# Six-axis vehicle motion platform with a railed walk-on deck

## Who needs it
Driver-training schools and ride operators want several adults to feel braking, cornering and bumps together. They walk on, sit or stand, and ride.

## Volume and cost
- 20 platforms a year
- Works cost below €25,000 each, without the drive cabinet

## Ride
- Payload 800 kg, its centre up to 900 mm above the deck and 400 mm from the middle
- From mid-travel, one axis at a time: heave ±150 mm; surge and sway ±220 mm; roll and pitch ±15°; yaw ±25°
- 250 mm/s in heave
- Swings of 10° with jolts of 0.3 g
- 10,000 hours of riding before major wear parts are changed

## Deck and riders
- Floor at least 1.5 by 2.1 m inside the barrier, seating for three included
- Deck no higher than 1.2 m at rest, to suit existing boarding stairs
- Riders contained on all sides: 0.74 kN/m along the top of the barrier, 890 N against the entrance
- Entrance at least 500 mm clear
- No motion with the entrance unlatched; a stop control within the riders' reach
- The deck must not drop when power fails

## Size and mass
- At rest, within 2.2 m wide, 2.8 m long and 2.3 m high, cables excepted
- No more than 1,200 kg empty

## Site
- Indoors, dry, with dust from shoes
- Level concrete floor, M16 anchors
- 380 V three-phase supply; 10.8 kW of installed drive power
- Drives and controller stand in a separate cabinet; all cables leave the platform at one place
- Stop functions to IEC 60204-1

---

**1. Six legs in parallel**

Six motions could come from stacked slides and turntables. Each stage would then carry those above it, and the stack would have to fit under a 1.2 m deck. Six length-changing legs between a base and the deck share the load and are all alike, so I make one leg 120 times a year.

The lower joints lie on an 825 mm radius. That is as wide as the 2,000 mm tray allows: the left joint pad ends 2 mm inside the frame. The upper joints lie at 515 mm. Joints stand in pairs, 85 mm either side of each station line.

**2. 300 mm of stroke**

A leg measures 996 to 1,296 mm between joints, with a horizontal reach of 588 mm when the deck is level.

- Heave: the joint planes stand 804, 984 and 1,155 mm apart at the bottom, middle and top, giving −180/+171 mm.
- Surge and sway: at mid-height the longest leg reaches 844 mm sideways; 844 − 588 = 256 mm.
- Tilt: 15° lifts a joint by 515 × sin 15° = 133 mm and asks for a 1,262 mm leg. The limit is just over 19°.
- Yaw: about 28°.

**3. What an off-centre crowd does to a leg**

Payload and an estimated 416 kg of deck weigh 11.9 kN. With the load 400 mm out and the deck at 10°, its centre moves another 176 mm, so the moment is 7.85 × 0.576 = 4.5 kN m. The worst pair carries 11.9/3 + 2 × 4.5/(3 × 0.515) = 9.8 kN, or 5.7 kN along each leg at mid-height. Sideways pull brings my estimate to 6.1 kN, and to 9.9 kN with 0.3 g on top.

**4. Electric screw, 8 mm lead**

Hydraulics would need a power pack and oil lines indoors. I choose a servo motor and ball screw. The installed 10.8 kW gives each leg 1.8 kW: 8.6 N m rated, 22.5 N m peak, 2,000 rpm.

- 8 mm lead at 90% efficiency: 8.6 × 2π × 0.9/0.008 = 6.1 kN rated, 15.9 kN peak, 267 mm/s.
- 10 mm lead: 4.9 kN rated, too little.
- 5 mm lead: 167 mm/s, or 187 mm/s of heave at the top, too slow.

Paired 7304 bearings take thrust both ways. The 24 N m brake in each motor holds 24 × 2π/0.008 = 18.8 kN without counting friction. I estimate 14.6 kN as the worst load from riders crowded anywhere, in any pose.

**5. Motor in line with the screw**

A motor folded beside the barrel shortens the leg but adds a belt, two pulleys and a housing six times over. In line, the parked deck stands at 1,046 mm, already below 1.2 m, so cost decides. Four 12 mm tie rods carry the thrust past the motor from the tail clevis to the coupling housing.

The piston runs on two polymer bands in an 80 mm bore; a bush in the front cap guides the 50 mm hollow rod. A wiper suffices for dry dust. Rubber buffers start 5 mm beyond each stroke end.

**6. Joints that swing and tilt**

Ball rod ends are cheap, but their usual 15° or so falls far short of the 40° and more that the legs tilt. Each joint therefore has a horizontal shaft in two 32006 taper roller bearings, with a 20 mm cross pin through its head. The rod is unkeyed: its free twist is the freedom each leg still needs. The controller corrects the small length error.

At 15.9 kN, taken square to the shaft and 74 mm from the front bearing's load centre, the 30 mm shaft sees 1,177 N m, or 444 MPa. That calls for hardened and tempered 42CrMo4. Its fatigue at the bearing seat and root radius has still to be worked out. The front bearing sees 15.9 × 136/62 = 35 kN, against a static rating of about 44 kN.

**7. A shallow deck and a welded tray**

Both frames are S235 box tube, which needs no tooling. Deck joists of 80 × 60 × 6 lie flat to keep the frame shallow. Aluminium tread plates weigh 48 kg together; 4 mm steel would add 90 kg to the moving mass. The bench's middle lies 361 mm from the deck's middle, so a full bench stays inside the 400 mm rating.

Twelve-millimetre pads spread the joint loads. The left lower pad overhangs its stubs, so it is also welded to the side beam.

**8. Containing the riders**

Rails are 28 mm pipe in bought clamps, which avoids welding them. Riders stand through jolts a metre up, so the top rail reaches 1,100 mm and the gate 1,138 mm; a 914 mm rail would be 186 mm too low. The extra height weighs 9 kg and puts about 30 N more on the worst leg.

Posts are S355 with a 4 mm wall. They yield at 540 N on the top rail: 355 × 1,594/1,041. The most that one of them holds is 530 mm of rail and gate, 392 N. The hinge post holds 645 mm, 477 N; with its 6 mm wall it yields at about 550 N, at its lowest bolt hole, where a 5 mm wall would yield at about 510 N. S235 pipe with a 2 mm wall would yield at 224 N, below the 296 N of even a 400 mm bay.

The gate opens outward. Its 16 mm sprung pin drops into a keeper, where a fail-safe sensor sees it only when latched. The stop button stands behind the upper hinge.

**9. Cables that follow the legs**

Motor and sensor cables hang in loops, enter slotted ducts and leave as two wrapped bundles through one 60 mm hole. A twin clamp takes their pull. Coiled cables beside two rods carry the safety circuit and the deck's earth across the stroke.

**Making 20 a year**

- Frames: tube sawn, welded, drilled and tapped, painted.
- Pads, gussets, floor and walls: laser-cut sheet; the end walls are also bent. Pads are tapped, and their dowel holes reamed together with those of the bearing blocks.
- Bearing blocks, tail clevises, housings and front caps: milled from solid, as patterns or dies don't pay at 120 to 240 a year.
- Shafts, rod clevises, tie rods, pins, pistons and sleeves: turned; shaft seats and pins are ground.
- Barrels: cylinder extrusion, sawn, honed and bored at the ends.
- Rods: bought hollow shafting, already ground and chromed, machined only at the ends.
- Rails: sawn or bent pipe, powder coated.
- Bought: motors, screws, bearings, couplings, seals, tread plate, clamps, hinges, latch plunger, switches and ducts.

**Assembly and service**

1. Weld the tray, fit the ducts, and bolt and dowel the lower joints down.
2. Build each leg from its screw outward: piston, bearings, barrel, coupling housing, cap, motor, tie rods, tail clevis.
3. Pin in the legs and hang the upper joints on them.
4. Crane the deck frame on to trestles; swing up one leg at a time and bolt it.
5. Add plates, bench, posts, lower rails, gate, top rail, latch and stop button.
6. Lay the cables, close the ducts, prove the stops and test with ballast.

A parked leg's nipple lines up with the piston's grease groove, which feeds the nut. Joint bearings are sealed.

**Check against the brief**

- Payload, 10° and 0.3 g: to be tested. Rated force only just covers the 6.1 kN estimate. At the stroke ends with 0.3 g a leg needs about 15.5 of its 15.9 kN, so the controller doesn't dwell there.
- Travel: met; −180/+171 mm, ±256 mm, ±19°, ±28°.
- Heave speed: met up to the last 30 mm of each leg's stroke, where the controller slows it; 267 × 1,266/1,121 = 301 mm/s at the slowest place before that.
- 10,000 hours: missed at the edge of the rating, where I estimate under 3,000 hours for the screw; about 15,000 with the load centred. The screw needs more than ∛(10,000/3,000) = 1.5 times its load rating; how far rod, barrel and end bearings must grow has to be worked out. The joints' bushes and bearings need a life sum as well.
- Deck: met; 1,662 × 2,362 mm between the rails, a 1,600 mm bench, 1,046 mm high at rest.
- Envelope: met; 2,000 × 2,480 × 2,184 mm parked.
- Mass: met by estimate, 1,009 kg.
- Barrier load: posts hold by the sums above, and the longest rail, 610 mm, sees 0.74 × 610²/8/992 = 35 MPa; the bought feet and clamps are to be tested. Gate load: not shown. Beside the latch, all 890 N pass through its pin and put 890 × 0.92 = 819 N m on the latch post at its foot, where it yields at 540 × 1.041 = 562 N m. Beside the hinges, the same load on the upper bar brings the hinge post close to yielding. Unless a sum shows that the rails take enough of it, both posts must be made stronger; then the gate is to be tested.
- Entrance: met; 569 mm between keeper and stop box.
- Interlock, stops and power failure: to be tested with the cabinet, whose stops are planned as category 1 of IEC 60204-1. The riders' button is in reach of the front seat but 2,258 mm from the rear rail; a second one there isn't in the model yet.
- Anchors, drive power and single cable exit: met; six M16 places, 6 × 1.8 = 10.8 kW. The motors take 220 V, so the cabinet needs a transformer for the 380 V supply.
- Cost: not costed; it must be, against the €25,000, before release. In-line motors, stock tube, clamped rails and the absence of casting tools serve it.

Weak spots:

- Welds at the upper pads have a finite life when full swings and jolts coincide, about 0.8 million cycles with the load 400 mm out. They need yearly inspection, as do those of the lower left pad. Over 10,000 hours that is one such cycle every 45 s, and a torn pad could drop the deck: both places must be made stronger, to a fatigue sum.
- Stopping from full speed takes about 34 mm and only 5 mm is spare, so the controller slows each leg over the last 30 mm of its stroke. That leaves 1 mm on an estimate: the distance must be measured before the slow zone is fixed.
- Gaps of up to 346 mm suit adults, not small children.

Open points:

- The model that follows still lacks the stronger screw and pad joints, a second stop button and gate posts that are shown to hold. All of these hold up its release.
- They add weight, and the rated leg force has none to spare: the leg loads must be worked out again.

design.py (build123d, millimetres) builds the pieces and their assembly, and ends with product, the parts list, where each made piece names the folder of its shop programs. Its other words: bodies: what moves as one, the first standing still; joins: how the copies of a body hold; joints: a tree, each at 0 in the pose drawn; stops: copies that meet at the end of a range; loops: pins that close a linkage; couples: gears, screws, belts and cables; cables: drawn only; order: each copy with the way it comes from, and how far; show: about six seconds of the product at work; carries: the load of its use; yearly: how many are made in a year; spec: the ratings, loads, sizes and flows of such a product; drives: what moves each axis; tools: tool points with their payload; tolerances: datums, sizes and fits that matter, by piece. Part 1 of 4:

FILE: design.py
"""Six-DOF vehicle motion simulator platform: a hexapod of six inline electric cylinders under a railed deck."""
import math

from build123d import *
from build123d.topology.shape_core import SkipClean


# Tray and base frame
TRAY_W, TRAY_L, TRAY_H, TRAY_CORNER = 2000, 2300, 200, 145
WALL_T, WALL_BEND_R, WALL_RETURN = 3, 3, 40
EXIT_D, EXIT_Z = 60, 118
FLOOR_T = 4
BASE_TUBE = (40, 80, 5)  # wide, high, wall
LONG_BEAM_X, CROSS_BEAM_Y, LEFT_STUB_Y, STUB_X = -610, 600, 130, (300, 620)
GUSSET, GUSSET_T, ANCHOR_D, ANCHOR_AT = 150, 6, 18, 45  # for M16 floor anchors
PAD_W, PAD_L, PAD_T, PAD_MID = 130, 350, 12, 105  # the middle lies outward of the joints' centres
EARTH_SCREW, PAD_EARTH, BEAM_EARTH_X = 5, (45, 160), 180
FRAME_W, FRAME_L = TRAY_W - 2 * WALL_T, TRAY_L - 2 * WALL_T
BEAM_W = BASE_TUBE[0]
BEAM_TOP = FLOOR_T + BASE_TUBE[1]
INNER_X, INNER_Y = FRAME_W / 2 - BEAM_W, FRAME_L / 2 - BEAM_W
GUSSET_X = (LONG_BEAM_X - BEAM_W / 2, -BEAM_W / 2, STUB_X[1] + BEAM_W / 2)

# Cable ducts and bundle clamp
DUCT, DUCT_WALL, DUCT_SLOT, DUCT_PITCH, DUCT_WINDOW = 40, 2, 4, 12, 90
MAIN_DUCT_Y, LID_SEAM_Y, LID_GAP = (-1000, 1100), 725, 2  # its lid comes in two lengths
LEFT_DUCT_X, RIGHT_DUCT_X = (-620, -25), (45, 285)
DUCT_SCREW_IN = 40
TRUNK_D = 25
TWIN_CLAMP, TWIN_PITCH, TWIN_COVER_T, TWIN_Y, TWIN_SEAT_T = (67, 30, 37), 36, 3, -1085, 15  # DIN 3015-3 size 3
TWIN_Z = BEAM_TOP + TWIN_SEAT_T + TWIN_CLAMP[2] / 2

# Deck
DECK_W, DECK_L, DECK_Z, DECK_CORNER = 1780, 2480, 1085, 100
PLATE_T, PLATE_INSET, DECK_SCREW = 4, 2, 6
TREAD_L, TREAD_W, TREAD_H, TREAD_CELL, TREAD_BARS = 90, 8, 1.5, 100, 5
DECK_CABLE_D, DECK_CABLE_IN = 16, 50  # a cable hole behind each gate post
EDGE_TUBE = (80, 40, 6)  # the wall gives a deck screw one diameter of thread
JOIST_TUBE, NOGGIN_TUBE = (80, 60, 6), (80, 60, 4)  # laid flat behind the shallow edge; they carry the upper pads
HEADER_TUBE = (40, 60, 4)
STUB_TUBE = (40, 40, 4)
JOIST_X, HEADER_Y, NOGGIN_Y, BEARER_Y, DECK_STUB_X = (-330, 70, 470), 1060, 540, 130, 330
SEAM_SCREW_Y = 30
JOIST_W, HEADER_W = JOIST_TUBE[0], HEADER_TUBE[0]
FRAME_TOP = DECK_Z - PLATE_T
DECK_INNER_X, DECK_INNER_Y = DECK_W / 2 - EDGE_TUBE[0], DECK_L / 2 - EDGE_TUBE[0]

# Guard rail and gate
PIPE_D, PIPE_WALL, BEND_R = 28, 2, 90
POST_WALL = 4  # in S355 a post bears 540 N at the top rail before it yields
POST_INSET, POST_PITCH = 45, 400
RAIL_Z = (360, 720, 1086)  # the top rail reaches 1100 over the deck
LATCH_POST_X, HINGE_POST_X, FRONT_POST_X = -660, 20, 630
CLAMP_D, CLAMP_SLEEVE, CLAMP_REACH, CLAMP_SEAT, CLAMP_BOLT = 33, 50, 52, 26, 22
FOOT_D, FOOT_T, FOOT_H, FOOT_BOLT = 72, 6, 45, 18
GATE_GAP, GATE_Z, GATE_BAR_Z = 40, (68, 1124), (420, 772)
GATE_SEAM_Z = 290  # the two bows are butt-welded into one ring and dressed flush
HINGE_Z, HINGE_L, HINGE_W, HINGE_T, KNUCKLE_D, HINGE_PIN_D = (225, 896), 60, 70, 3, 11, 5
HINGE_HOLES = ((28, -20), (17, 0), (28, 20))  # from the pin, along the pin
HINGE_SCREW, HINGE_POST_WALL = 5, 6  # the thicker wall makes up for the holes of the saddles' bolts
SADDLE_CROWN, SADDLE_COPE_Y, SADDLE_BOLT_Z = 8, 9, 10  # each leaf lies flat on a coped saddle
BACK_SADDLE_CROWN, BACK_SADDLE_L = 5, 36  # a second saddle takes the heads of the two bolts through the pipe
LATCH_Z, LATCH_PLATE, LATCH_BOLT_Z = 971, (30, 64, 3), (9, 25)  # the bolts lie above the latch's middle on the gate, below it on the post
LATCH_H, LATCH_GAP, LATCH_COPE_Y, LATCH_PIN_Y, LATCH_R, LATCH_TAP_L = 33, 2, 9, 55, 16, 11  # lug and keeper, behind the pipes
KEEPER_SLOT, KEEPER_LIP, KEEPER_RAMP, KEEPER_RAMP_H, KEEPER_R = (23, 18.5), 6, 35, 20, 4
WINDOW_H, WINDOW_Y, WINDOW_FREE_R = 16, 42, 18  # under the keeper's lip: no steel but the pin lies within three sensing distances ahead of the sensor
PLUNGER_D, PLUNGER_PITCH, PLUNGER_PIN_D, PLUNGER_TRAVEL, PLUNGER_HEX, PLUNGER_KNOB = 24, 2, 16, 20, (27, 12), (33, 32)  # the pin's end is a full target for the sensor
GATE_SENSOR_D, GATE_SENSOR_PITCH, GATE_SENSOR_L, GATE_SENSOR_GAP = 12, 1, 50, 2.5  # it is sure to switch within 3.2 of the pin
STOP_W, STOP_H, STOP_BASE_H, STOP_WALL, STOP_FIX, STOP_TRAVEL = 68, 53, 27, 2.5, (40, 54), 5  # the riders' stop button, behind the upper hinge
STOP_COLLAR, STOP_HEAD, STOP_RISE, STOP_GLAND = (29.5, 11), (40, 19), 39, (25, 27)
RIB_T, RIB_X, RIB_Y, RIB_VEE = 10, (-48, 12), (16, 26), 30  # from the hinge post's axis
BUTT_GAP = 1  # between two pipes that meet inside a clamp
POST_X, POST_Y = DECK_W / 2 - POST_INSET, DECK_L / 2 - POST_INSET
SIDE_POST_Y = [(k - 2.5) * POST_PITCH for k in range(6)]
REAR_POST_X = [(k - 1.5) * POST_PITCH for k in range(4)]
GATE_X = (LATCH_POST_X + GATE_GAP, HINGE_POST_X - GATE_GAP)
GATE_W = GATE_X[1] - GATE_X[0]

# Bench
BENCH_TUBE = (40, 40, 3)
BENCH_H, BENCH_Y, BENCH_PITCH = 385, -240, 780
TAB_T, TAB_REACH, TAB_END = 6, 45, 18
SEAT_W, BOARD_T, FOAM_T, COVER_T, SEAT_R, SEAT_SCREW_X = 470, 12, 10, 1, 8, 170
BENCH_X = (JOIST_X[1] - TAB_REACH, JOIST_X[2] + TAB_REACH)
BENCH_SPAN, BENCH_MID = BENCH_X[1] - BENCH_X[0], sum(BENCH_X) / 2
BENCH_LEG_Y = [BENCH_Y + k * BENCH_PITCH for k in (-1, 0, 1)]
SEAT_L = 2 * BENCH_PITCH + BENCH_TUBE[0]
JOIST_SCREW_Y = sorted([*BENCH_LEG_Y, -SEAM_SCREW_Y, SEAM_SCREW_Y, -BENCH_LEG_Y[0]])

# Hexapod
LOWER_R, JOINT_SPREAD, STATIONS = 825, 85, (-60, 60, 180)
UPPER_R = 515
STROKE, SPARE, LEAD = 300, 5, 8  # the spare travel lies between each end of the stroke and its buffer

# Two-axis joint: origin where the axes cross, z along the swing shaft
BLOCK_W, BLOCK_FROM, BLOCK_L, BLOCK_ROOF = 70, 62, 100, 18
FLANGE_W, FLANGE_T, BLOCK_BOLT_X, BLOCK_BOLT_PITCH, DOWEL_D, DOWEL_L = 110, 14, 45, 66, 8, 24
TAPER_BORE, TAPER_OD, TAPER_T, TAPER_CUP = 30, 55, 17, 13  # ISO 355 bearing 32006
CUP_SEAT_D, CONE_SEAT_D, SLIDING_SEAT_D = TAPER_OD - 0.04, TAPER_BORE + 0.01, TAPER_BORE - 0.015  # P7; k5 for the front cone, g6 for the one that the nut sets
SLEEVE_L, SLEEVE_BORE, SHAFT_ROOT_R = 10, TAPER_BORE + 0.03, 3  # the seal's sleeve bridges the root radius of the shaft
CUP_BACK_Z, CUP_SHOULDER_D = (87, 123), 48  # the shoulder between the cups clears both cages
HEAD_D, HEAD_W, HEAD_L, NECK_D, NECK_FROM, FLAT_TO = 48, 30, 20, 40, 28, 45
SHAFT_THREAD_L, SHAFT_PITCH, SEAL_T, END_CAP_T = 12, 1.5, 7, 8
LOCK_NUT_D, LOCK_NUT_H, LOCK_NUT_FACE_D, LOCK_SLOT = 45, 7, 38, (5, 2)  # DIN 981 KM6; its slots wide, deep
TAB_WASHER_D, TAB_WASHER_T, WASHER_TABS, WASHER_TAB_W, WASHER_DISH, WASHER_TONGUE_R = 49, 1.25, 13, 4.8, 25, 12.5  # DIN 5406 MB6
KEYWAY_W, KEYWAY_FLOOR_R = 6, 12.3  # through the shaft's thread, for that washer's tongue
SEAL_OD = TAPER_OD + 0.3  # rubber cases come over size for a 55 mm bore, DIN 3760
BUSH_BORE, BUSH_OD, BUSH_L, BUSH_FLANGE_D, BUSH_FLANGE_T = 20, 23, 11.5, 30, 1.5  # ISO 3547
BUSH_PRESS = 0.04  # wrapped bushes come over size for an H7 seat
CLEVIS_W, CLEVIS_R, TAIL_THROAT, CLEVIS_ROOT_R = 64, 24, 36, 2
ROD_THROAT, ROD_WAIST_D, ROD_WAIST_L, ROD_COLLAR_D, ROD_COLLAR_L = 50, 38, 16, 48, 4  # the waist passes the edge of the upper block, so that a rod tilts 42 degrees toward it
CLEVIS_GAP = HEAD_W + 2 * BUSH_FLANGE_T + 0.3
PIN_D, PIN_HEAD_D, PIN_HEAD_T, PIN_END, PIN_ROOT_R = BUSH_BORE - 0.03, 26, 4, 4.5, 0.6
CLIP_GROOVE_D, CLIP_GROOVE_W, CLIP_T, CLIP_W, CLIP_LUG, CLIP_GAP = 19, 1.3, 1.2, 2.6, 4, 3.6  # DIN 471 for a 20 mm shaft
AXIS_H = BLOCK_W / 2
BLOCK_MID, BLOCK_TO = BLOCK_FROM + BLOCK_L / 2, BLOCK_FROM + BLOCK_L
COLLAR_TO, SHAFT_NUT_Z = CUP_BACK_Z[0] - TAPER_T, CUP_BACK_Z[1] + TAPER_T
SHOULDER_Z, SHAFT_END = COLLAR_TO - SLEEVE_L, SHAFT_NUT_Z + SHAFT_THREAD_L
BLOCK_BOLTS = [(s * BLOCK_BOLT_X, BLOCK_MID + k * BLOCK_BOLT_PITCH / 2) for s in (-1, 1) for k in (-1, 1)]
BLOCK_DOWELS = [(s * BLOCK_BOLT_X, BLOCK_MID) for s in (-1, 1)]
LOWER_Z = BEAM_TOP + PAD_T + AXIS_H
UPPER_Z = FRAME_TOP - JOIST_TUBE[1] - PAD_T - AXIS_H

# Electric cylinder: z from the lower joint's centre toward the upper one
TAIL_T, TIE_D, TIE_L, TIE_SQUARE, TIE_STUDS, TIE_FLATS = 12, 12, 190, 92, (24, 28), (10, 12)
MOTOR_W, MOTOR_FLANGE_T, MOTOR_PILOT_D, MOTOR_PILOT_H, MOTOR_SHAFT_D, MOTOR_SHAFT_L = 110, 12, 95, 4, 19, 40  # 110 mm servo flange, IEC 60072 shaft
MOTOR_BODY_W, MOTOR_BODY_D, MOTOR_CAP_D, MOTOR_STEPS = 104, 114, 84, (135, 164, 200)
MOTOR_PLATES, MOTOR_PLATE_T = ((1, 36, 55, -65), (-1, 38, 22, -95)), 0.6  # rating plates of motor and brake: side, wide, long, place along the motor
POWER_SOCKET, ENCODER_SOCKET, SOCKET_Y, SOCKET_L, PLUG_L = (23, -100), (17, -146), 58, 8, 40  # thread, place along the motor
HOUSING_L, HOUSING_R = 87, 6
HOUSING_ROOM_D, HOUSING_ROOM_L, HOUSING_NECK_D, HOUSING_RECESS, HOUSING_SINK, SPIGOT_H = 64, 75, 44, 5, 42, 3
KEY_HOLE_D, KEY_HOLE_X, SENSOR_BOX_Z, SENSOR_BOX, SENSOR_SCREW = 12, 14, 32, (48, 38, 30), 22
COUPLING_D, COUPLING_L, COUPLING_FROM, COUPLING_SCREW_IN = 40, 55, 17, 10
KEY_W, KEY_L, KEY_DEPTH, KEY_FROM = 5, 20, 3, 4  # DIN 6885 A
THRUST_BORE, THRUST_OD, THRUST_W, THRUST_RINGS = 20, 52, 15, (32, 41)  # ISO 15 bearing 7304
SHIM_BORE, SHIM_T = 42, 0.5  # picked at assembly so that the spigot nips the outer rings by 0.05
CARRIER_L, CARRIER_HOLE_D = 36, 30
BARREL_W, BARREL_R, BARREL_L, BARREL_BORE, PORT_SQUARE, PORT_TAP_L = 95, 10, 430, 80, 72, 24  # ports to ISO 15552, size 80
REGISTER_D, REGISTER_L, REGISTER_H = 81, 7, 5  # bored in each end of the barrel, and the spigot in it
GROOVES = ((14, 5.2, 5.5), (28, 2, 1))  # from the middle of a face, wide, deep
T_SLOT_W, T_SLOT_LIP = 6.5, 1.5  # the inner grooves are T-slots for cylinder switches
CAP_T, CAP_SPIGOT_L, CAP_LIP_T, CAP_LIP_D, CAP_SINK = 20, 15, 2, 52, 9
ROD_D, ROD_BORE, ROD_L, ROD_THREAD_D, ROD_PITCH, ROD_TAP_L, SET_SCREW_IN = 50, 30, 425, 36, 2, 40, 15  # hollow shafting, sold ground and hard chromed to h7
ROD_PILOT_D, ROD_PILOT_L, ROD_STUD_L, ROD_CORE_L = 38, 6, 36, 45  # at both ends; the core of the thread is milled true to the pilot
ROD_NECK_D, ROD_NECK_L, ROD_TAPER, ROD_FLATS = 49, 26, (2, 30), (46, 14)  # the neck keeps flats and set screw from the wiper's lip; taper long, angle
ROD_BUSH_OD, ROD_BUSH_L, WIPER_OD, WIPER_T, WIPER_PRESS = 55, 25, 60, 7, 0.15
REAR_BUFFER, FRONT_BUFFER = (64, 38, 25), (68, 53, 20)  # outside, inside, long; 90 Shore A, with room to bulge until they have given 13.5 and 11
FRONT_CRUSH = 11  # the screw's tip stays free with either buffer crushed
STRIKER_D, STRIKER_T, STRIKER_SINK, STRIKER_SINK_D = 72, 9, 6.5, 11  # it buries the heads of the nut's screws and meets the rear buffer flat
SCREW_D, SCREW_END_D, SCREW_END_L, SCREW_THREAD_L, SCREW_COLLAR_D = 25, 17, 28, 13, 27
NUT_D, NUT_L, NUT_FLANGE_D, NUT_FLANGE_T, NUT_FLATS, NUT_PCD = 40, 63, 62, 10, 48, 51  # DIN 69051 form B
NUT_ANGLES = (0, 45, 135, 180, 225, 315)
PISTON_D, PISTON_L, PISTON_NOSE_D, PISTON_NOSE_L, PISTON_BORE, PISTON_TAP_L = 78.6, 36, 49, 26, 27, 15
SKIRT_L, SKIRT_BORE = 9, 63  # the piston's skirt carries the rear band over the nut's flange
VENT_D, AIR_HOLE_D, AIR_HOLE_Y = 3, 5, 28.5  # let the air in and out of the hollow rod, and through the piston
BAND_GROOVES, GREASE_GROOVE, MAGNET_GROOVE = ((76.8, -7, 10), (76.8, 15, 10)), (74, 6, 6), (70, 28, 6)  # root diameter, from, wide
GREASE_D = 3  # from the piston's groove into the nut
TIP_L, TIP_D = 12, 27.5  # the ring only catches a whipping screw: it clears a bore that lies a tenth of the tube's wall off centre
ROD_CLEVIS_D, ROD_CLEVIS_BASE = 70, 12
SWITCH_L, SWITCH_OVER = 28, 1  # each switch trips so far beyond the stroke
BREATHER_D, BREATHER_PITCH, BREATHER_L, BREATHER_Z = 10, 1, 7, 20
CHAMFER, RELIEF_W, SPIGOT_PLAY = 0.5, 2.5, 0.02

TIE_Z = TAIL_THROAT + TAIL_T
MOTOR_Z = TIE_Z + TIE_L + MOTOR_FLANGE_T
KEY_HOLE_Z = COUPLING_FROM + COUPLING_SCREW_IN
CARRIER_Z = MOTOR_Z + HOUSING_L
THRUST_Z = CARRIER_Z + SPIGOT_H + SHIM_T
SCREW_Z = THRUST_Z + 2 * THRUST_W
BARREL_Z = CARRIER_Z + CARRIER_L
CAP_Z = BARREL_Z + BARREL_L
NUT_HOME = BARREL_Z + REGISTER_H + REAR_BUFFER[2] + SPARE + STRIKER_T
PISTON_HOME, ROD_SEAT = NUT_HOME + NUT_FLANGE_T, PISTON_L + PISTON_NOSE_L
TIP_Z = PISTON_HOME + STROKE + SPARE + FRONT_CRUSH + ROD_SEAT + ROD_STUD_L
ROD_WAIST_Z = ROD_THROAT + ROD_CLEVIS_BASE
ROD_CLEVIS_SEAT = ROD_WAIST_Z + ROD_WAIST_L + ROD_COLLAR_L
SHORTEST_LEG = PISTON_HOME + ROD_SEAT + ROD_L + ROD_CLEVIS_SEAT
SWITCH_Z = [PISTON_HOME + MAGNET_GROOVE[1] + MAGNET_GROOVE[2] / 2 + travel for travel in (-SWITCH_OVER, STROKE + SWITCH_OVER)]
GREASE_Z = GREASE_GROOVE[1] + GREASE_GROOVE[2] / 2
NIPPLE_Z = PISTON_HOME + GREASE_Z - BARREL_Z  # over the piston's grease groove when the leg is parked

# ISO metric threads: pitch, tap drill, clearance hole
METRIC = {4: (0.7, 3.3, 4.5), 5: (0.8, 4.2, 5.5), 6: (1, 5, 6.6), 8: (1.25, 6.8, 9), 10: (1.5, 8.5, 11)}
COUNTERBORE_M8 = 14
LOW = (Align.CENTER, Align.CENTER, Align.MIN)
HIGH = (Align.CENTER, Align.CENTER, Align.MAX)


def square(side):
    return [(sx * side / 2, sy * side / 2) for sx, sy in ((1, 1), (-1, 1), (-1, -1), (1, -1))]


def polar(radius, angle):
    return radius * math.cos(math.radians(angle)), radius * math.sin(math.radians(angle))


def half_octagon(width, length, corner, gap=0.0):
    """The rear half of a rectangle with cut corners."""
    x, y = width / 2, length / 2
    return [(-x, gap), (x, gap), (x, y - corner), (x - corner, y), (corner - x, y), (-x, y - corner)]


def half_section(points):
    """The sketch of a turned piece, from (diameter, z) points."""
    with BuildSketch(Plane.XZ) as section:
        Polygon(*[(d / 2, z) for d, z in points], align=None)
    return section.sketch


def tapped_hole(size, depth):
    """A blind thread down from z = 0, with its tap drill three pitches deeper."""
    pitch, core, _ = METRIC[size]
    with BuildPart() as hole:
        revolve(half_section([(0, 0), (size, 0), (size, -depth), (core, -depth), (core, -depth - 3 * pitch), (0, -depth - 3 * pitch - 0.3 * core)]), Axis.Z)
    return hole.part


def ring(outside, inside, height):
    with BuildPart() as part:
        Cylinder(outside / 2, height, align=LOW)
        Hole(inside / 2)
    return part.part


# ---------------------------------------------------------------- sawn tube

MITRED, SQUARE_CUT = (22.5, -22.5), (0, 0)
MITRE_LOSS = math.tan(math.radians(MITRED[0]))
POSTS = ([(LATCH_POST_X, -POST_Y)] + [(-POST_X, y) for y in SIDE_POST_Y] + [(x, POST_Y) for x in REAR_POST_X]
         + [(POST_X, y) for y in SIDE_POST_Y[::-1]] + [(FRONT_POST_X, -POST_Y), (HINGE_POST_X, -POST_Y)])
MAIN_DUCT_SCREW_Y = [MAIN_DUCT_Y[0] + DUCT_SCREW_IN, -CROSS_BEAM_Y / 2, CROSS_BEAM_Y / 2, MAIN_DUCT_Y[1] - DUCT_SCREW_IN]
LEFT_DUCT_SCREW_X = [LEFT_DUCT_X[0] + 2 * DUCT_SCREW_IN, LEFT_DUCT_X[1] - DUCT_SCREW_IN]
RIGHT_DUCT_SCREW_X = [RIGHT_DUCT_X[0] + DUCT_SCREW_IN, RIGHT_DUCT_X[1] - DUCT_SCREW_IN]
LEFT_BAY, RIGHT_BAY = (LONG_BEAM_X + BEAM_W / 2, -BEAM_W / 2), (BEAM_W / 2, INNER_X)
SIDE_BAY, STUB_BAY = (-INNER_X, LONG_BEAM_X - BEAM_W / 2), (CROSS_BEAM_Y + BEAM_W / 2, INNER_Y)
DECK_BAYS = list(zip([-DECK_INNER_X] + [x + JOIST_W / 2 for x in JOIST_X], [x - JOIST_W / 2 for x in JOIST_X] + [DECK_INNER_X]))
DECK_STUB_BAY = (HEADER_Y + HEADER_W / 2, DECK_INNER_Y)
PAD_BEAM_SKEW = 90 + STATIONS[0]


def span(bay):
    return bay[1] - bay[0]


def middle(bay):
    return (bay[0] + bay[1]) / 2


def tube(section, length, mitres=SQUARE_CUT, tapped=(), size=DECK_SCREW, through=()):
    """A length of box tube along x: its cuts, the threads in its top wall and the holes through both walls."""
    return dict(section=section, length=length, mitres=mitres, tapped=list(tapped), size=size, through=list(through))


def foot_threads(places):
    return [(x + dx, POST_INSET - EDGE_TUBE[0] / 2 + dy) for x in places for dx, dy in square(2 * FOOT_BOLT)]


TUBES = {
    "base end beam": tube(BASE_TUBE, FRAME_W - 2 * TRAY_CORNER - BEAM_W * MITRE_LOSS, MITRED, [(BEAM_EARTH_X, 0)], EARTH_SCREW),
    "base side beam": tube(BASE_TUBE, FRAME_L - 2 * TRAY_CORNER - BEAM_W * MITRE_LOSS, MITRED),
    "base corner beam": tube(BASE_TUBE, TRAY_CORNER * math.sqrt(2) - BEAM_W * MITRE_LOSS, MITRED),
    "long beam": tube(BASE_TUBE, 2 * INNER_Y),
    "centre beam": tube(BASE_TUBE, 2 * INNER_Y, tapped=[(y, 0) for y in MAIN_DUCT_SCREW_Y], size=4),
    "left cross beam": tube(BASE_TUBE, span(LEFT_BAY)),
    "left duct beam": tube(BASE_TUBE, span(LEFT_BAY), tapped=[(x - middle(LEFT_BAY), 0) for x in LEFT_DUCT_SCREW_X], size=4),
    "right cross beam": tube(BASE_TUBE, span(RIGHT_BAY)),
    "right duct beam": tube(BASE_TUBE, span(RIGHT_BAY), tapped=[(x - middle(RIGHT_BAY), 0) for x in RIGHT_DUCT_SCREW_X], size=4),
    "side stub": tube(BASE_TUBE, span(SIDE_BAY)),
    "end stub": tube(BASE_TUBE, span(STUB_BAY)),
    "pad beam": tube(BASE_TUBE, (span(STUB_X) - BEAM_W) / math.cos(math.radians(PAD_BEAM_SKEW)), (PAD_BEAM_SKEW, PAD_BEAM_SKEW)),
    "deck front edge": tube(EDGE_TUBE, DECK_W - 2 * DECK_CORNER - EDGE_TUBE[0] * MITRE_LOSS, MITRED, foot_threads((LATCH_POST_X, HINGE_POST_X, FRONT_POST_X))),
    "deck rear edge": tube(EDGE_TUBE, DECK_W - 2 * DECK_CORNER - EDGE_TUBE[0] * MITRE_LOSS, MITRED, foot_threads(REAR_POST_X)),
    "deck side edge": tube(EDGE_TUBE, DECK_L - 2 * DECK_CORNER - EDGE_TUBE[0] * MITRE_LOSS, MITRED, foot_threads(SIDE_POST_Y)),
    "deck corner edge": tube(EDGE_TUBE, DECK_CORNER * math.sqrt(2) - EDGE_TUBE[0] * MITRE_LOSS, MITRED),
    "deck header": tube(HEADER_TUBE, 2 * DECK_INNER_X),
    "deck joist": tube(JOIST_TUBE, 2 * HEADER_Y - HEADER_W, tapped=[(y, 0) for y in JOIST_SCREW_Y]),
    "left noggin": tube(NOGGIN_TUBE, span(DECK_BAYS[0])),
    "middle noggin": tube(NOGGIN_TUBE, span(DECK_BAYS[1])),
    "right noggin": tube(NOGGIN_TUBE, span(DECK_BAYS[3])),
    "deck stub": tube(STUB_TUBE, span(DECK_STUB_BAY)),
    "bench leg": tube(BENCH_TUBE, BENCH_H - BENCH_TUBE[0] / 2 - TAB_T, (0, -45)),
    "bench cross tube": tube(BENCH_TUBE, BENCH_SPAN, (45, -45), size=4, through=(-SEAT_SCREW_X, SEAT_SCREW_X)),
    "bench long tube": tube(BENCH_TUBE, BENCH_PITCH - BENCH_TUBE[0]),
}
TUBE_CORNER = 1.5  # outside radius in walls, EN 10210


def box_tube(section, length, mitres, tapped, size, through):
    wide, high, wall = section
    with BuildPart() as part:
        with BuildSketch(Plane.YZ):
            RectangleRounded(wide, high, TUBE_CORNER * wall)
            RectangleRounded(wide - 2 * wall, high - 2 * wall, (TUBE_CORNER - 1) * wall, mode=Mode.SUBTRACT)
        extrude(amount=length / 2 + wide, both=True)
        for end, mitre in zip((-1, 1), mitres):
            split(bisect_by=Plane((end * length / 2, 0, 0), z_dir=(-end, end * math.tan(math.radians(mitre)), 0)))
        if tapped:
            with Locations(*[(x, y, high / 2) for x, y in tapped]):
                Hole(size / 2, wall + 1)
        if through:
            with Locations(*[Location((x, 0, 0), (90, 0, 0)) for x in through]):
                Hole(METRIC[size][2] / 2)
    return part.part


def make_base_end_beam():
    return box_tube(**TUBES["base end beam"])


def make_base_side_beam():
    return box_tube(**TUBES["base side beam"])


def make_base_corner_beam():
    return box_tube(**TUBES["base corner beam"])


def make_long_beam():
    return box_tube(**TUBES["long beam"])


def make_centre_beam():
    return box_tube(**TUBES["centre beam"])


def make_left_cross_beam():
    return box_tube(**TUBES["left cross beam"])


def make_left_duct_beam():
    return box_tube(**TUBES["left duct beam"])


def make_right_cross_beam():
    return box_tube(**TUBES["right cross beam"])


def make_right_duct_beam():
    return box_tube(**TUBES["right duct beam"])


def make_side_stub():
    return box_tube(**TUBES["side stub"])


def make_end_stub():
    return box_tube(**TUBES["end stub"])


def make_pad_beam():
    return box_tube(**TUBES["pad beam"])


def make_deck_front_edge():
    return box_tube(**TUBES["deck front edge"])


def make_deck_rear_edge():
    return box_tube(**TUBES["deck rear edge"])


def make_deck_side_edge():
    return box_tube(**TUBES["deck side edge"])


def make_deck_corner_edge():
    return box_tube(**TUBES["deck corner edge"])


def make_deck_header():
    return box_tube(**TUBES["deck header"])


def make_deck_joist():
    return box_tube(**TUBES["deck joist"])


def make_left_noggin():
    return box_tube(**TUBES["left noggin"])


def make_middle_noggin():
    return box_tube(**TUBES["middle noggin"])


def make_right_noggin():
    return box_tube(**TUBES["right noggin"])


def make_deck_stub():
    return box_tube(**TUBES["deck stub"])


def make_bench_leg():
    return box_tube(**TUBES["bench leg"])


def make_bench_cross_tube():
    return box_tube(**TUBES["bench cross tube"])


def make_bench_long_tube():
    return box_tube(**TUBES["bench long tube"])


# ---------------------------------------------------------------- tray

FLOOR_OUTLINE = half_octagon(FRAME_W, FRAME_L, TRAY_CORNER)
GUSSET_SIDES = (-1, -1, 1)
ANCHORS = [(x + side * ANCHOR_AT, INNER_Y - ANCHOR_AT) for x, side in zip(GUSSET_X, GUSSET_SIDES)]
GUSSET_OUTLINE = [(0, 0), (GUSSET, 0), (GUSSET, 10), (10, GUSSET), (0, GUSSET)]
SIDE_WALL_L = TRAY_L - 2 * TRAY_CORNER - 2 * WALL_RETURN
PAD_BOLTS = [(z - PAD_MID, s * JOINT_SPREAD + x) for s in (-1, 1) for x, z in BLOCK_BOLTS]
PAD_DOWELS = [(z - PAD_MID, s * JOINT_SPREAD + x) for s in (-1, 1) for x, z in BLOCK_DOWELS]
PAD_R = 4


def make_floor_sheet():
    with BuildPart() as sheet:
        with BuildSketch():
            Polygon(*FLOOR_OUTLINE, align=None)
            with Locations(*ANCHORS):
                Circle(ANCHOR_D / 2, mode=Mode.SUBTRACT)
        extrude(amount=FLOOR_T)
    return sheet.part


def end_wall(holes):
    """An end of the tray with both corners: outer face on z = 0, height along y."""
    x, shift = TRAY_W / 2, WALL_T * MITRE_LOSS
    outer = [(x - TRAY_CORNER, 0), (x, TRAY_CORNER), (x, TRAY_CORNER + WALL_RETURN)]
    inner = [(x - WALL_T, TRAY_CORNER + WALL_RETURN), (x - WALL_T, TRAY_CORNER + shift), (x - TRAY_CORNER - shift, WALL_T)]
    with BuildPart() as wall:
        with BuildSketch(Plane.XZ) as strip:
            Polygon(*outer, *inner, *[(-u, v) for u, v in (outer + inner)[::-1]], align=None)
            for corners, radius in ((outer[:2], WALL_BEND_R + WALL_T), (inner[1:], WALL_BEND_R)):
                fillet([v for v in strip.vertices() if any(math.dist((abs(v.X), v.Y), c) < 0.01 for c in corners)], radius)
        extrude(amount=-TRAY_H)
        for place in holes:
            with Locations(place):
                Hole(EXIT_D / 2, 2 * WALL_T)
    return wall.part


def make_front_wall():
    return end_wall([(0, EXIT_Z)])


def make_rear_wall():
    return end_wall([])


def make_side_wall():
    with BuildPart() as wall:
        with BuildSketch():
            Rectangle(SIDE_WALL_L, TRAY_H, align=(Align.CENTER, Align.MIN))
        extrude(amount=WALL_T)
    return wall.part


def make_anchor_gusset():
    with BuildPart() as gusset:
        with BuildSketch():
            Polygon(*GUSSET_OUTLINE, align=None)
            with Locations((ANCHOR_AT, ANCHOR_AT)):
                Circle(ANCHOR_D / 2, mode=Mode.SUBTRACT)
        extrude(amount=GUSSET_T)
    return gusset.part


def make_joint_pad():
    with BuildPart() as pad:
        with BuildSketch():
            RectangleRounded(PAD_W, PAD_L, PAD_R)
        extrude(amount=PAD_T)
        with Locations(*PAD_BOLTS):
            Hole(10 / 2)
        with Locations(*[(x, y, PAD_T) for x, y in PAD_DOWELS]):
            CounterSinkHole(DOWEL_D / 2, DOWEL_D / 2 + CHAMFER, counter_sink_angle=90)
        with Locations(PAD_EARTH):
            Hole(EARTH_SCREW / 2)
    return pad.part


def duct(ends, screws, windows=()):
    """Slotted wiring duct along x; a window is a run of fingers broken out of one side."""
    count = int(span(ends) / DUCT_PITCH) - 1
    with SkipClean(), BuildPart() as part:
        with Locations((middle(ends), 0, 0)):
            Box(span(ends), DUCT, DUCT - DUCT_WALL, align=LOW)
        with Locations((middle(ends), 0, DUCT_WALL)):
            Box(span(ends), DUCT - 2 * DUCT_WALL, DUCT, align=LOW, mode=Mode.SUBTRACT)
        for x, side in windows:
            with Locations((x, side * DUCT / 2, DUCT_WALL)):
                Box(DUCT_WINDOW, DUCT / 2, DUCT, align=LOW, mode=Mode.SUBTRACT)
        with BuildSketch(), Locations(*[(x, 0) for x in screws]):
            SlotOverall(DUCT_PITCH, METRIC[4][2])
        extrude(amount=DUCT_WALL, mode=Mode.SUBTRACT)
        with Locations((middle(ends), 0, DUCT / 5)), GridLocations(DUCT_PITCH, 0, count, 1):
            Box(DUCT_SLOT, 2 * DUCT, DUCT * 0.6, align=LOW, mode=Mode.SUBTRACT)
    return part.part


def duct_lid(ends):
    with BuildPart() as lid:
        with Locations((middle(ends), 0, DUCT)):
            Box(span(ends), DUCT + 2, 6, align=HIGH)
        with Locations((middle(ends), 0, DUCT - DUCT_WALL)):
            Box(span(ends), DUCT, 6, align=HIGH, mode=Mode.SUBTRACT)
    return lid.part


def make_main_duct():
    return duct(MAIN_DUCT_Y, MAIN_DUCT_SCREW_Y, [(CROSS_BEAM_Y, -1), (0, -1), (0, 1), (-CROSS_BEAM_Y, -1), (-CROSS_BEAM_Y, 1)])


def make_left_duct():
    return duct(LEFT_DUCT_X, LEFT_DUCT_SCREW_X, [(0, -1)])


def make_right_duct():
    return duct(RIGHT_DUCT_X, RIGHT_DUCT_SCREW_X)


MAIN_LID_Y, REAR_LID_Y = (MAIN_DUCT_Y[0], LID_SEAM_Y), (LID_SEAM_Y + LID_GAP, MAIN_DUCT_Y[1])


def make_main_duct_lid():
    return duct_lid(MAIN_LID_Y)


def make_rear_duct_lid():
    return duct_lid(REAR_LID_Y)


def make_left_duct_lid():
    return duct_lid(LEFT_DUCT_X)


def make_right_duct_lid():
    return duct_lid(RIGHT_DUCT_X)


def make_clamp_seat():
    with BuildPart() as seat:
        with BuildSketch():
            RectangleRounded(*TWIN_CLAMP[:2], PAD_R)
        extrude(amount=TWIN_SEAT_T)
        Hole(8 / 2)
    return seat.part


def make_bundle_clamp():
    """Two halves and their cover plate, closed on the two wrapped bundles."""
    wide, long, high = TWIN_CLAMP
    with BuildPart() as clamp:
        Box(wide, long, high + TWIN_COVER_T, align=LOW)
        fillet(clamp.edges().filter_by(Axis.Z), 3)
        with Locations(*[Location((s * TWIN_PITCH / 2, 0, high / 2), (90, 0, 0)) for s in (-1, 1)]):
            Hole(TRUNK_D / 2)
        Hole(METRIC[8][2] / 2)
    return clamp.part


LUG_D, LUG_T, LUG_BARREL_D, LUG_BARREL = 10, 1, 5.6, (9, 15)  # from the screw's axis


def make_earth_lug():
    with BuildPart() as lug:
        with BuildSketch():
            Circle(LUG_D / 2)
            Rectangle(LUG_BARREL[0] + 1, LUG_BARREL_D - 1, align=(Align.MIN, Align.CENTER))
            Circle(EARTH_SCREW / 2 + 0.15, mode=Mode.SUBTRACT)
        extrude(amount=LUG_T)
        with BuildSketch(Plane.YZ.offset(LUG_BARREL[0])), Locations((0, LUG_BARREL_D / 2 + 0.1)):
            Circle(LUG_BARREL_D / 2)
            Circle(LUG_BARREL_D / 2 - LUG_T, mode=Mode.SUBTRACT)
        extrude(amount=span(LUG_BARREL))
    return lug.part


def grommet(hole, panel, lip, barb):
    bore = hole - 4
    with BuildPart() as part:
        revolve(half_section([(bore, -1.5), (barb, -1.5), (barb, 0), (hole, 0), (hole, panel), (lip, panel), (lip, panel + 1.5), (bore, panel + 1.5)]), Axis.Z)
    return part.part


def make_exit_grommet():
    return grommet(EXIT_D, WALL_T, EXIT_D + 4, EXIT_D + 4)


def make_deck_grommet():
    return grommet(DECK_CABLE_D, PLATE_T, DECK_CABLE_D + 4, DECK_CABLE_D + 1.2)


# ---------------------------------------------------------------- two-axis joint

def make_bearing_block():
    front, back = CUP_BACK_Z
    with BuildPart() as block:
        with BuildSketch(Plane.XY.offset(BLOCK_FROM)) as outline:
            Rectangle(BLOCK_W, BLOCK_W)
            chamfer(outline.vertices().group_by(Axis.Y)[-1], BLOCK_ROOF)
            with Locations((0, FLANGE_T / 2 - AXIS_H)):
                Rectangle(FLANGE_W, FLANGE_T)
        extrude(amount=BLOCK_L)
        revolve(half_section([(0, BLOCK_FROM), (CUP_SEAT_D + 2 * CHAMFER, BLOCK_FROM), (CUP_SEAT_D, BLOCK_FROM + CHAMFER), (CUP_SEAT_D, front), (CUP_SHOULDER_D, front),
                              (CUP_SHOULDER_D, back), (CUP_SEAT_D, back), (CUP_SEAT_D, BLOCK_TO - CHAMFER), (CUP_SEAT_D + 2 * CHAMFER, BLOCK_TO), (0, BLOCK_TO)]), Axis.Z, mode=Mode.SUBTRACT)
        for places, size in ((BLOCK_BOLTS, METRIC[10][2]), (BLOCK_DOWELS, DOWEL_D)):
            with Locations(*[Location((x, 0, z), (90, 0, 0)) for x, z in places]):
                Hole(size / 2)
    return block.part


SHAFT_RELIEF_D = TAPER_BORE - 2.3
SHAFT_RELIEF_Z = SHAFT_NUT_Z - RELIEF_W
SHAFT_LEAD, CONE_SEAT_TO = 1.2, CUP_BACK_Z[0] + 1
KEYWAY_Z = SHAFT_NUT_Z + 1  # the middle of its round end, which runs out in the thread's relief


def make_swing_shaft():
    with BuildPart() as shaft:
        revolve(half_section([(0, 0), (HEAD_D, 0), (HEAD_D, HEAD_L), (NECK_D, NECK_FROM), (NECK_D, SHOULDER_Z), (CONE_SEAT_D, SHOULDER_Z), (CONE_SEAT_D, CONE_SEAT_TO), (SLIDING_SEAT_D, CONE_SEAT_TO),
                              (SLIDING_SEAT_D, SHAFT_RELIEF_Z), (SHAFT_RELIEF_D, SHAFT_RELIEF_Z), (SHAFT_RELIEF_D, SHAFT_NUT_Z), (TAPER_BORE, SHAFT_NUT_Z),
                              (TAPER_BORE, SHAFT_END - SHAFT_LEAD), (TAPER_BORE - 2 * SHAFT_LEAD, SHAFT_END), (0, SHAFT_END)]), Axis.Z)
        fillet(shaft.edges().filter_by(GeomType.CIRCLE).filter_by_position(Axis.Z, SHOULDER_Z, SHOULDER_Z).sort_by(SortBy.RADIUS)[0], SHAFT_ROOT_R)
        Sphere(HEAD_D / 2, arc_size1=-90, arc_size2=0, align=HIGH)
        with Locations(*[(s * HEAD_W, 0, FLAT_TO) for s in (-1, 1)]):
            Box(HEAD_W, 2 * HEAD_D, 2 * HEAD_D, align=HIGH, mode=Mode.SUBTRACT)
        with Locations(Plane.YZ):
            Hole(BUSH_OD / 2)
        chamfer([e for e in shaft.edges().filter_by(GeomType.CIRCLE) if abs(e.radius - BUSH_OD / 2) < 0.01], 1)
        with BuildSketch(Plane.YZ.offset(KEYWAY_FLOOR_R)), Locations((0, SHAFT_END)):
            SlotCenterToCenter(2 * (SHAFT_END - KEYWAY_Z), KEYWAY_W, rotation=90)
        extrude(amount=TAPER_BORE / 2, mode=Mode.SUBTRACT)
    return shaft.part


def make_seal_sleeve():
    with BuildPart() as sleeve:
        revolve(half_section([(SLEEVE_BORE + 2 * SHAFT_ROOT_R, 0), (NECK_D, 0), (NECK_D, SLEEVE_L - CHAMFER), (NECK_D - 2 * CHAMFER, SLEEVE_L), (SLEEVE_BORE, SLEEVE_L), (SLEEVE_BORE, SHAFT_ROOT_R)]), Axis.Z)
    return sleeve.part


PIN_L = CLEVIS_W + PIN_END
PIN_GROOVE_Z = CLEVIS_W + 0.2


def make_tilt_pin():
    with BuildPart() as pin:
        revolve(half_section([(0, -PIN_HEAD_T), (PIN_HEAD_D - 2 * CHAMFER, -PIN_HEAD_T), (PIN_HEAD_D, CHAMFER - PIN_HEAD_T), (PIN_HEAD_D, 0), (PIN_D, 0), (PIN_D, PIN_GROOVE_Z),
                              (CLIP_GROOVE_D, PIN_GROOVE_Z), (CLIP_GROOVE_D, PIN_GROOVE_Z + CLIP_GROOVE_W), (PIN_D, PIN_GROOVE_Z + CLIP_GROOVE_W),
                              (PIN_D, PIN_L - 1), (PIN_D - 2, PIN_L), (0, PIN_L)]), Axis.Z)
        fillet(pin.edges().filter_by(GeomType.CIRCLE).filter_by_position(Axis.Z, 0, 0).sort_by(SortBy.RADIUS)[0], PIN_ROOT_R)
    return pin.part


def fork(throat, reach):
    """Two cheeks round the tilt pin, which lies along x, joined by a base that ends at z = reach."""
    with BuildPart() as part:
        with BuildSketch(Plane.YZ):
            Circle(CLEVIS_R)
            Rectangle(2 * CLEVIS_R, reach, align=(Align.CENTER, Align.MIN))
        extrude(amount=CLEVIS_W / 2, both=True)
        with BuildSketch(Plane.XZ):
            RectangleRounded(CLEVIS_GAP, 2 * throat, CLEVIS_ROOT_R)
        extrude(amount=CLEVIS_R, both=True, mode=Mode.SUBTRACT)
        with Locations(Plane.YZ):
            Hole(BUSH_BORE / 2)
        chamfer([e for e in part.edges().filter_by(GeomType.CIRCLE) if abs(e.radius - BUSH_BORE / 2) < 0.01 and abs(e.arc_center.X) > CLEVIS_W / 2 - 1], CHAMFER)
    return part.part


def make_tail_clevis():
    with BuildPart() as clevis:
        with BuildSketch(Plane.XY.offset(TAIL_THROAT)):
            RectangleRounded(MOTOR_W, MOTOR_W, HOUSING_R)
            with Locations(*square(TIE_SQUARE)):
                Circle(METRIC[8][2] / 2, mode=Mode.SUBTRACT)
        extrude(amount=TAIL_T)
        add(fork(TAIL_THROAT, TIE_Z))
    return clevis.part


ROD_RELIEF_D, ROD_LEAD, STUD_PILOT_D = ROD_THREAD_D - 3, 1.5, ROD_PILOT_D - SPIGOT_PLAY
STUD_THREAD_FROM = ROD_PILOT_L + 2 * ROD_PITCH


def rod_stud(seat):
    """The outline of an M36 x 2 stud with its pilot and relief, from the shoulder outward."""
    stud = [(STUD_PILOT_D, 0), (STUD_PILOT_D, ROD_PILOT_L - CHAMFER), (STUD_PILOT_D - 2 * CHAMFER, ROD_PILOT_L), (ROD_RELIEF_D, ROD_PILOT_L), (ROD_RELIEF_D, STUD_THREAD_FROM),
            (ROD_THREAD_D, STUD_THREAD_FROM), (ROD_THREAD_D, ROD_STUD_L - ROD_LEAD), (ROD_THREAD_D - 2 * ROD_LEAD, ROD_STUD_L)]
    return [(d, seat + z) for d, z in stud]


def make_rod_clevis():
    collar = ROD_WAIST_Z + ROD_WAIST_L
    with BuildPart() as clevis:
        add(fork(ROD_THROAT, ROD_WAIST_Z))
        Cylinder(ROD_CLEVIS_D / 2, 4 * ROD_CLEVIS_SEAT, mode=Mode.INTERSECT)
        revolve(half_section([(0, ROD_WAIST_Z), (ROD_WAIST_D, ROD_WAIST_Z), (ROD_WAIST_D, collar), (ROD_COLLAR_D, collar), (ROD_COLLAR_D, ROD_CLEVIS_SEAT), *rod_stud(ROD_CLEVIS_SEAT),
                              (0, ROD_CLEVIS_SEAT + ROD_STUD_L)]), Axis.Z)
    return clevis.part


def make_joint_bearing_cup():
    with BuildPart() as cup:
        revolve(half_section([(45, 0), (TAPER_OD - 2, 0), (TAPER_OD, 1), (TAPER_OD, TAPER_CUP), (52, TAPER_CUP)]), Axis.Z)
    return cup.part


def make_joint_bearing_cone():
    """Inner ring with its set of rollers."""
    with BuildPart() as cone:
        revolve(half_section([(TAPER_BORE, 0), (38, 0), (38, 2), (46, 2), (51.9, TAPER_CUP), (43, 15), (43, TAPER_T), (TAPER_BORE + 2, TAPER_T), (TAPER_BORE, TAPER_T - 1)]), Axis.Z)
    return cone.part


def slotted_nut(thread, outside, height, face):
    wide, deep = LOCK_SLOT
    with BuildPart() as nut:
        revolve(half_section([(thread, 0), (face, 0), (outside, 2), (outside, height), (thread, height)]), Axis.Z)
        with PolarLocations(outside / 2, 4):
            Box(2 * deep, wide, height, align=LOW, mode=Mode.SUBTRACT)
    return nut.part


def make_shaft_lock_nut():
    return slotted_nut(TAPER_BORE, LOCK_NUT_D, LOCK_NUT_H, LOCK_NUT_FACE_D)


def make_shaft_tab_washer():
    """Its tongue lies in the shaft's keyway; once the bearings are set, the tab that faces a slot of the nut is bent into it."""
    rise, floor = (TAB_WASHER_D - LOCK_NUT_FACE_D) / 2 * math.tan(math.radians(WASHER_DISH)), LOCK_NUT_D / 2 - LOCK_SLOT[1] + 0.1
    dish = [(0, 0), (LOCK_NUT_FACE_D, 0), (TAB_WASHER_D, rise)]
    with BuildPart() as washer:
        revolve(half_section([*dish, *[(d, z + TAB_WASHER_T) for d, z in dish[::-1]]]), Axis.Z)
        with BuildSketch():
            Circle(LOCK_NUT_FACE_D / 2 + 0.5)
            with PolarLocations(LOCK_NUT_FACE_D / 2 - 1, WASHER_TABS - 1, 360 / WASHER_TABS, 360 - 360 / WASHER_TABS):
                Rectangle(TAB_WASHER_D / 4, WASHER_TAB_W, align=(Align.MIN, Align.CENTER))
            Circle(TAPER_BORE / 2 + 0.05, mode=Mode.SUBTRACT)
            with Locations((WASHER_TONGUE_R, 0)):
                Rectangle(floor + TAB_WASHER_T - WASHER_TONGUE_R, WASHER_TAB_W, align=(Align.MIN, Align.CENTER))
        extrude(amount=LOCK_NUT_H, mode=Mode.INTERSECT)
        with Locations((floor, 0, TAB_WASHER_T)):
            Box(TAB_WASHER_T, WASHER_TAB_W, TAB_WASHER_D / 2 - floor + 1, align=(Align.MIN, Align.CENTER, Align.MIN))
    return washer.part


def make_shaft_seal():
    with BuildPart() as seal:
        revolve(half_section([(NECK_D + 1, 0), (SEAL_OD, 0), (SEAL_OD, SEAL_T), (TAPER_OD - 3, SEAL_T), (TAPER_OD - 3, 1.5), (NECK_D + 4, 1.5), (NECK_D + 4, 5.5), (NECK_D + 1, 5.5), (NECK_D, 4)]), Axis.Z)
    return seal.part

def make_block_end_cap():
    with BuildPart() as cap:
        Cylinder(SEAL_OD / 2, END_CAP_T, align=HIGH)
        with Locations((0, 0, -2)):
            Cylinder(TAPER_OD / 2 - 2, END_CAP_T, align=HIGH, mode=Mode.SUBTRACT)
    return cap.part


def make_tilt_bush():
    with BuildPart() as bush:
        Cylinder(BUSH_FLANGE_D / 2, BUSH_FLANGE_T, align=LOW)
        Cylinder((BUSH_OD + BUSH_PRESS) / 2, BUSH_L - BUSH_FLANGE_T, align=HIGH)
        Hole(BUSH_BORE / 2 + 0.02)
    return bush.part


def make_circlip():
    inner, across = CLIP_GROOVE_D / 2, (CLIP_GAP + CLIP_LUG) / 2
    with BuildPart() as clip:
        with BuildSketch():
            with Locations((0, 0.2 * CLIP_W)):
                Circle(inner + 0.8 * CLIP_W)
            with Locations((-across, -0.6 * inner), (across, -0.6 * inner)):
                Rectangle(CLIP_LUG, inner + CLIP_LUG, align=(Align.CENTER, Align.MAX))
            Circle(inner + CLIP_LUG, mode=Mode.INTERSECT)
            Circle(inner, mode=Mode.SUBTRACT)
            Rectangle(CLIP_GAP, inner + 2 * CLIP_LUG, align=(Align.CENTER, Align.MAX), mode=Mode.SUBTRACT)
            with Locations(*[(s * across, -math.sqrt((inner + CLIP_LUG / 2) ** 2 - across ** 2)) for s in (-1, 1)]):
                Circle(1, mode=Mode.SUBTRACT)  # for the pliers
        extrude(amount=CLIP_T)
    return clip.part


# ---------------------------------------------------------------- electric cylinder

TIE_RELIEF_D, TIE_RELIEF_W, TIE_LEAD = 6.2, 2.5, 1  # rods and nuts are tightened to 9 N m


def tie_stud(seat, length):
    way = math.copysign(1, length)
    return [(TIE_RELIEF_D, seat), (TIE_RELIEF_D, seat + way * TIE_RELIEF_W), (8, seat + way * TIE_RELIEF_W), (8, seat + length - way * TIE_LEAD), (8 - 2 * TIE_LEAD, seat + length), (0, seat + length)]


def make_tie_rod():
    across, length = TIE_FLATS
    with BuildPart() as rod:
        revolve(half_section([*tie_stud(0, -TIE_STUDS[0])[::-1], (TIE_D, 0), (TIE_D, TIE_L), *tie_stud(TIE_L, TIE_STUDS[1])]), Axis.Z)
        with Locations(*[(s * across, 0, 0) for s in (-1, 1)]):
            Box(across, TIE_D, length, align=LOW, mode=Mode.SUBTRACT)
    return rod.part


ROTOR = [(MOTOR_SHAFT_D, MOTOR_SHAFT_L), (MOTOR_SHAFT_D, MOTOR_PILOT_H), (25, MOTOR_PILOT_H), (25, -24), (56, -24), (56, -118), (20, -118), (20, -146), (76, -146), (76, -152),
         (20, -152), (20, -172), (44, -172), (44, -175), (9, -175), (9, -184)]  # shaft, magnets, brake disc, code disc


def make_motor_stator():
    body, bell, cap = MOTOR_STEPS
    with BuildPart() as motor:
        with BuildSketch():
            RectangleRounded(MOTOR_W, MOTOR_W, HOUSING_R)
            with Locations(*square(TIE_SQUARE)):
                Circle(METRIC[8][2] / 2, mode=Mode.SUBTRACT)
        extrude(amount=-MOTOR_FLANGE_T)
        with BuildSketch(Plane.XY.offset(-MOTOR_FLANGE_T)):
            Circle(MOTOR_BODY_D / 2)
            Rectangle(MOTOR_BODY_W, MOTOR_BODY_W, mode=Mode.INTERSECT)
            with PolarLocations(MOTOR_BODY_W / 2, 4), GridLocations(0, 52, 1, 2):
                Rectangle(14, 6, mode=Mode.SUBTRACT)
        extrude(amount=MOTOR_FLANGE_T - body)
        revolve(half_section([(0, -body), (MOTOR_BODY_W, -body), (MOTOR_BODY_W, 3 - bell), (MOTOR_BODY_W - 6, -bell), (MOTOR_CAP_D, -bell), (MOTOR_CAP_D, 5 - cap), (MOTOR_CAP_D - 10, -cap), (0, -cap)]), Axis.Z)
        Cylinder(MOTOR_PILOT_D / 2 - 0.02, MOTOR_PILOT_H, align=LOW)
        for side, wide, long, z in MOTOR_PLATES:
            with Locations((side * MOTOR_BODY_W / 2, 0, z)):
                Box(2 * MOTOR_PLATE_T, wide, long)
        for thread, z in (POWER_SOCKET, ENCODER_SOCKET):
            with Locations(Location((0, -SOCKET_Y, z), (90, 0, 0))):
                Box(thread + 7, thread + 7, 10, align=HIGH)
                Cylinder(thread / 2, SOCKET_L, align=LOW)
        room = [(25.1, MOTOR_PILOT_H), (25.1, -22), (57.2, -22), (57.2, -120), (20.1, -120), (20.1, -145.7), (80, -145.7), (80, -152.3), (20.1, -152.3), (20.1, -168), (70, -168), (70, -192)]
        revolve(half_section([(0, MOTOR_PILOT_H), *room, (0, room[-1][1])]), Axis.Z, mode=Mode.SUBTRACT)
    return motor.part


def make_motor_rotor():
    with BuildPart() as rotor:
        revolve(half_section([(0, MOTOR_SHAFT_L), *ROTOR, (0, ROTOR[-1][1])]), Axis.Z)
        chamfer(rotor.edges().filter_by(GeomType.CIRCLE).sort_by(Axis.Z)[-1], 1)
        with Locations((MOTOR_SHAFT_D / 2, 0, MOTOR_SHAFT_L - 2)):
            Box(5, 6, 20, align=HIGH)  # DIN 6885 key
    return rotor.part


def plug(thread):
    with BuildPart() as part:
        revolve(half_section([(thread, 0), (thread + 5, 0), (thread + 5, 14), (thread + 1, 15), (thread + 1, PLUG_L - 10), (thread - 7, PLUG_L), (0, PLUG_L), (0, SOCKET_L), (thread, SOCKET_L)]), Axis.Z)
    return part.part


def make_power_plug():
    return plug(POWER_SOCKET[0])


def make_encoder_plug():
    return plug(ENCODER_SOCKET[0])


def make_coupling():
    """Jaw coupling with clamping hubs, keyed on both shafts."""
    motor_hub, screw_hub = MOTOR_SHAFT_L - COUPLING_FROM + 1, COUPLING_L - SCREW_END_L + 4
    with BuildPart() as coupling:
        revolve(half_section([(MOTOR_SHAFT_D, 0), (COUPLING_D, 0), (COUPLING_D, 20), (COUPLING_D - 3, 20), (COUPLING_D - 3, COUPLING_L - 20), (COUPLING_D, COUPLING_L - 20), (COUPLING_D, COUPLING_L),
                              (SCREW_END_D, COUPLING_L), (SCREW_END_D, screw_hub), (0, screw_hub), (0, motor_hub), (MOTOR_SHAFT_D, motor_hub)]), Axis.Z)
        with Locations((MOTOR_SHAFT_D / 2, 0, 0)):
            Box(5.6, 6, motor_hub, align=LOW, mode=Mode.SUBTRACT)
        with Locations((SCREW_END_D / 2, 0, screw_hub)):
            Box(4.6, KEY_W, COUPLING_L, align=LOW, mode=Mode.SUBTRACT)
        with Locations(*[Location((KEY_HOLE_X, -8, z), (90, 0, 0)) for z in (COUPLING_SCREW_IN, COUPLING_L - COUPLING_SCREW_IN)]):
            Cylinder(4.5, COUPLING_D / 2, align=LOW, mode=Mode.SUBTRACT)  # seats of the clamping screws
    return coupling.part


HOUSING_SPIGOT_D, BARREL_SPIGOT_D, CAP_NOSE_D = THRUST_OD - SPIGOT_PLAY, REGISTER_D - SPIGOT_PLAY, BARREL_BORE - 1
TIE_TAP_L, SENSOR_TAP_L = 19, 9


def make_coupling_housing():
    with BuildPart() as housing:
        with BuildSketch():
            RectangleRounded(MOTOR_W, MOTOR_W, HOUSING_R)
        extrude(amount=HOUSING_L)
        revolve(half_section([(0, HOUSING_L), (HOUSING_SPIGOT_D, HOUSING_L), (HOUSING_SPIGOT_D, HOUSING_L + SPIGOT_H - CHAMFER), (HOUSING_SPIGOT_D - 2 * CHAMFER, HOUSING_L + SPIGOT_H), (0, HOUSING_L + SPIGOT_H)]), Axis.Z)
        revolve(half_section([(0, 0), (MOTOR_PILOT_D + 2 * CHAMFER, 0), (MOTOR_PILOT_D, CHAMFER), (MOTOR_PILOT_D, HOUSING_RECESS), (HOUSING_ROOM_D, HOUSING_RECESS), (HOUSING_ROOM_D, HOUSING_ROOM_L),
                              (HOUSING_NECK_D, HOUSING_ROOM_L), (HOUSING_NECK_D, HOUSING_L + SPIGOT_H), (0, HOUSING_L + SPIGOT_H)]), Axis.Z, mode=Mode.SUBTRACT)
        with Locations(Rot(180, 0, 0)):
            with Locations(*square(PORT_SQUARE)):
                CounterBoreHole(METRIC[8][2] / 2, COUNTERBORE_M8 / 2, HOUSING_SINK)
            with Locations(*square(TIE_SQUARE)):
                add(tapped_hole(8, TIE_TAP_L), mode=Mode.SUBTRACT)
        with Locations(Location((0, -MOTOR_W / 2, SENSOR_BOX_Z), (90, 0, 0))):
            with Locations((KEY_HOLE_X, KEY_HOLE_Z - SENSOR_BOX_Z)):
                Hole(KEY_HOLE_D / 2, MOTOR_W / 3)  # for the key of the coupling's clamp
            with Locations((0, -SENSOR_SCREW), (0, SENSOR_SCREW)):
                add(tapped_hole(4, SENSOR_TAP_L), mode=Mode.SUBTRACT)
    return housing.part


def make_sensor_box():
    wide, high, long = SENSOR_BOX
    with BuildPart() as box:
        Box(wide, long, high, align=LOW)
        fillet(box.edges().filter_by(Axis.Z), 3)
        Box(14, 2 * SENSOR_SCREW + 12, DUCT_WALL, align=LOW)
        with Locations((0, -SENSOR_SCREW), (0, SENSOR_SCREW)):
            Hole(METRIC[4][2] / 2)
    return box.part


CARRIER_SEAT = SPIGOT_H + SHIM_T + 2 * THRUST_W
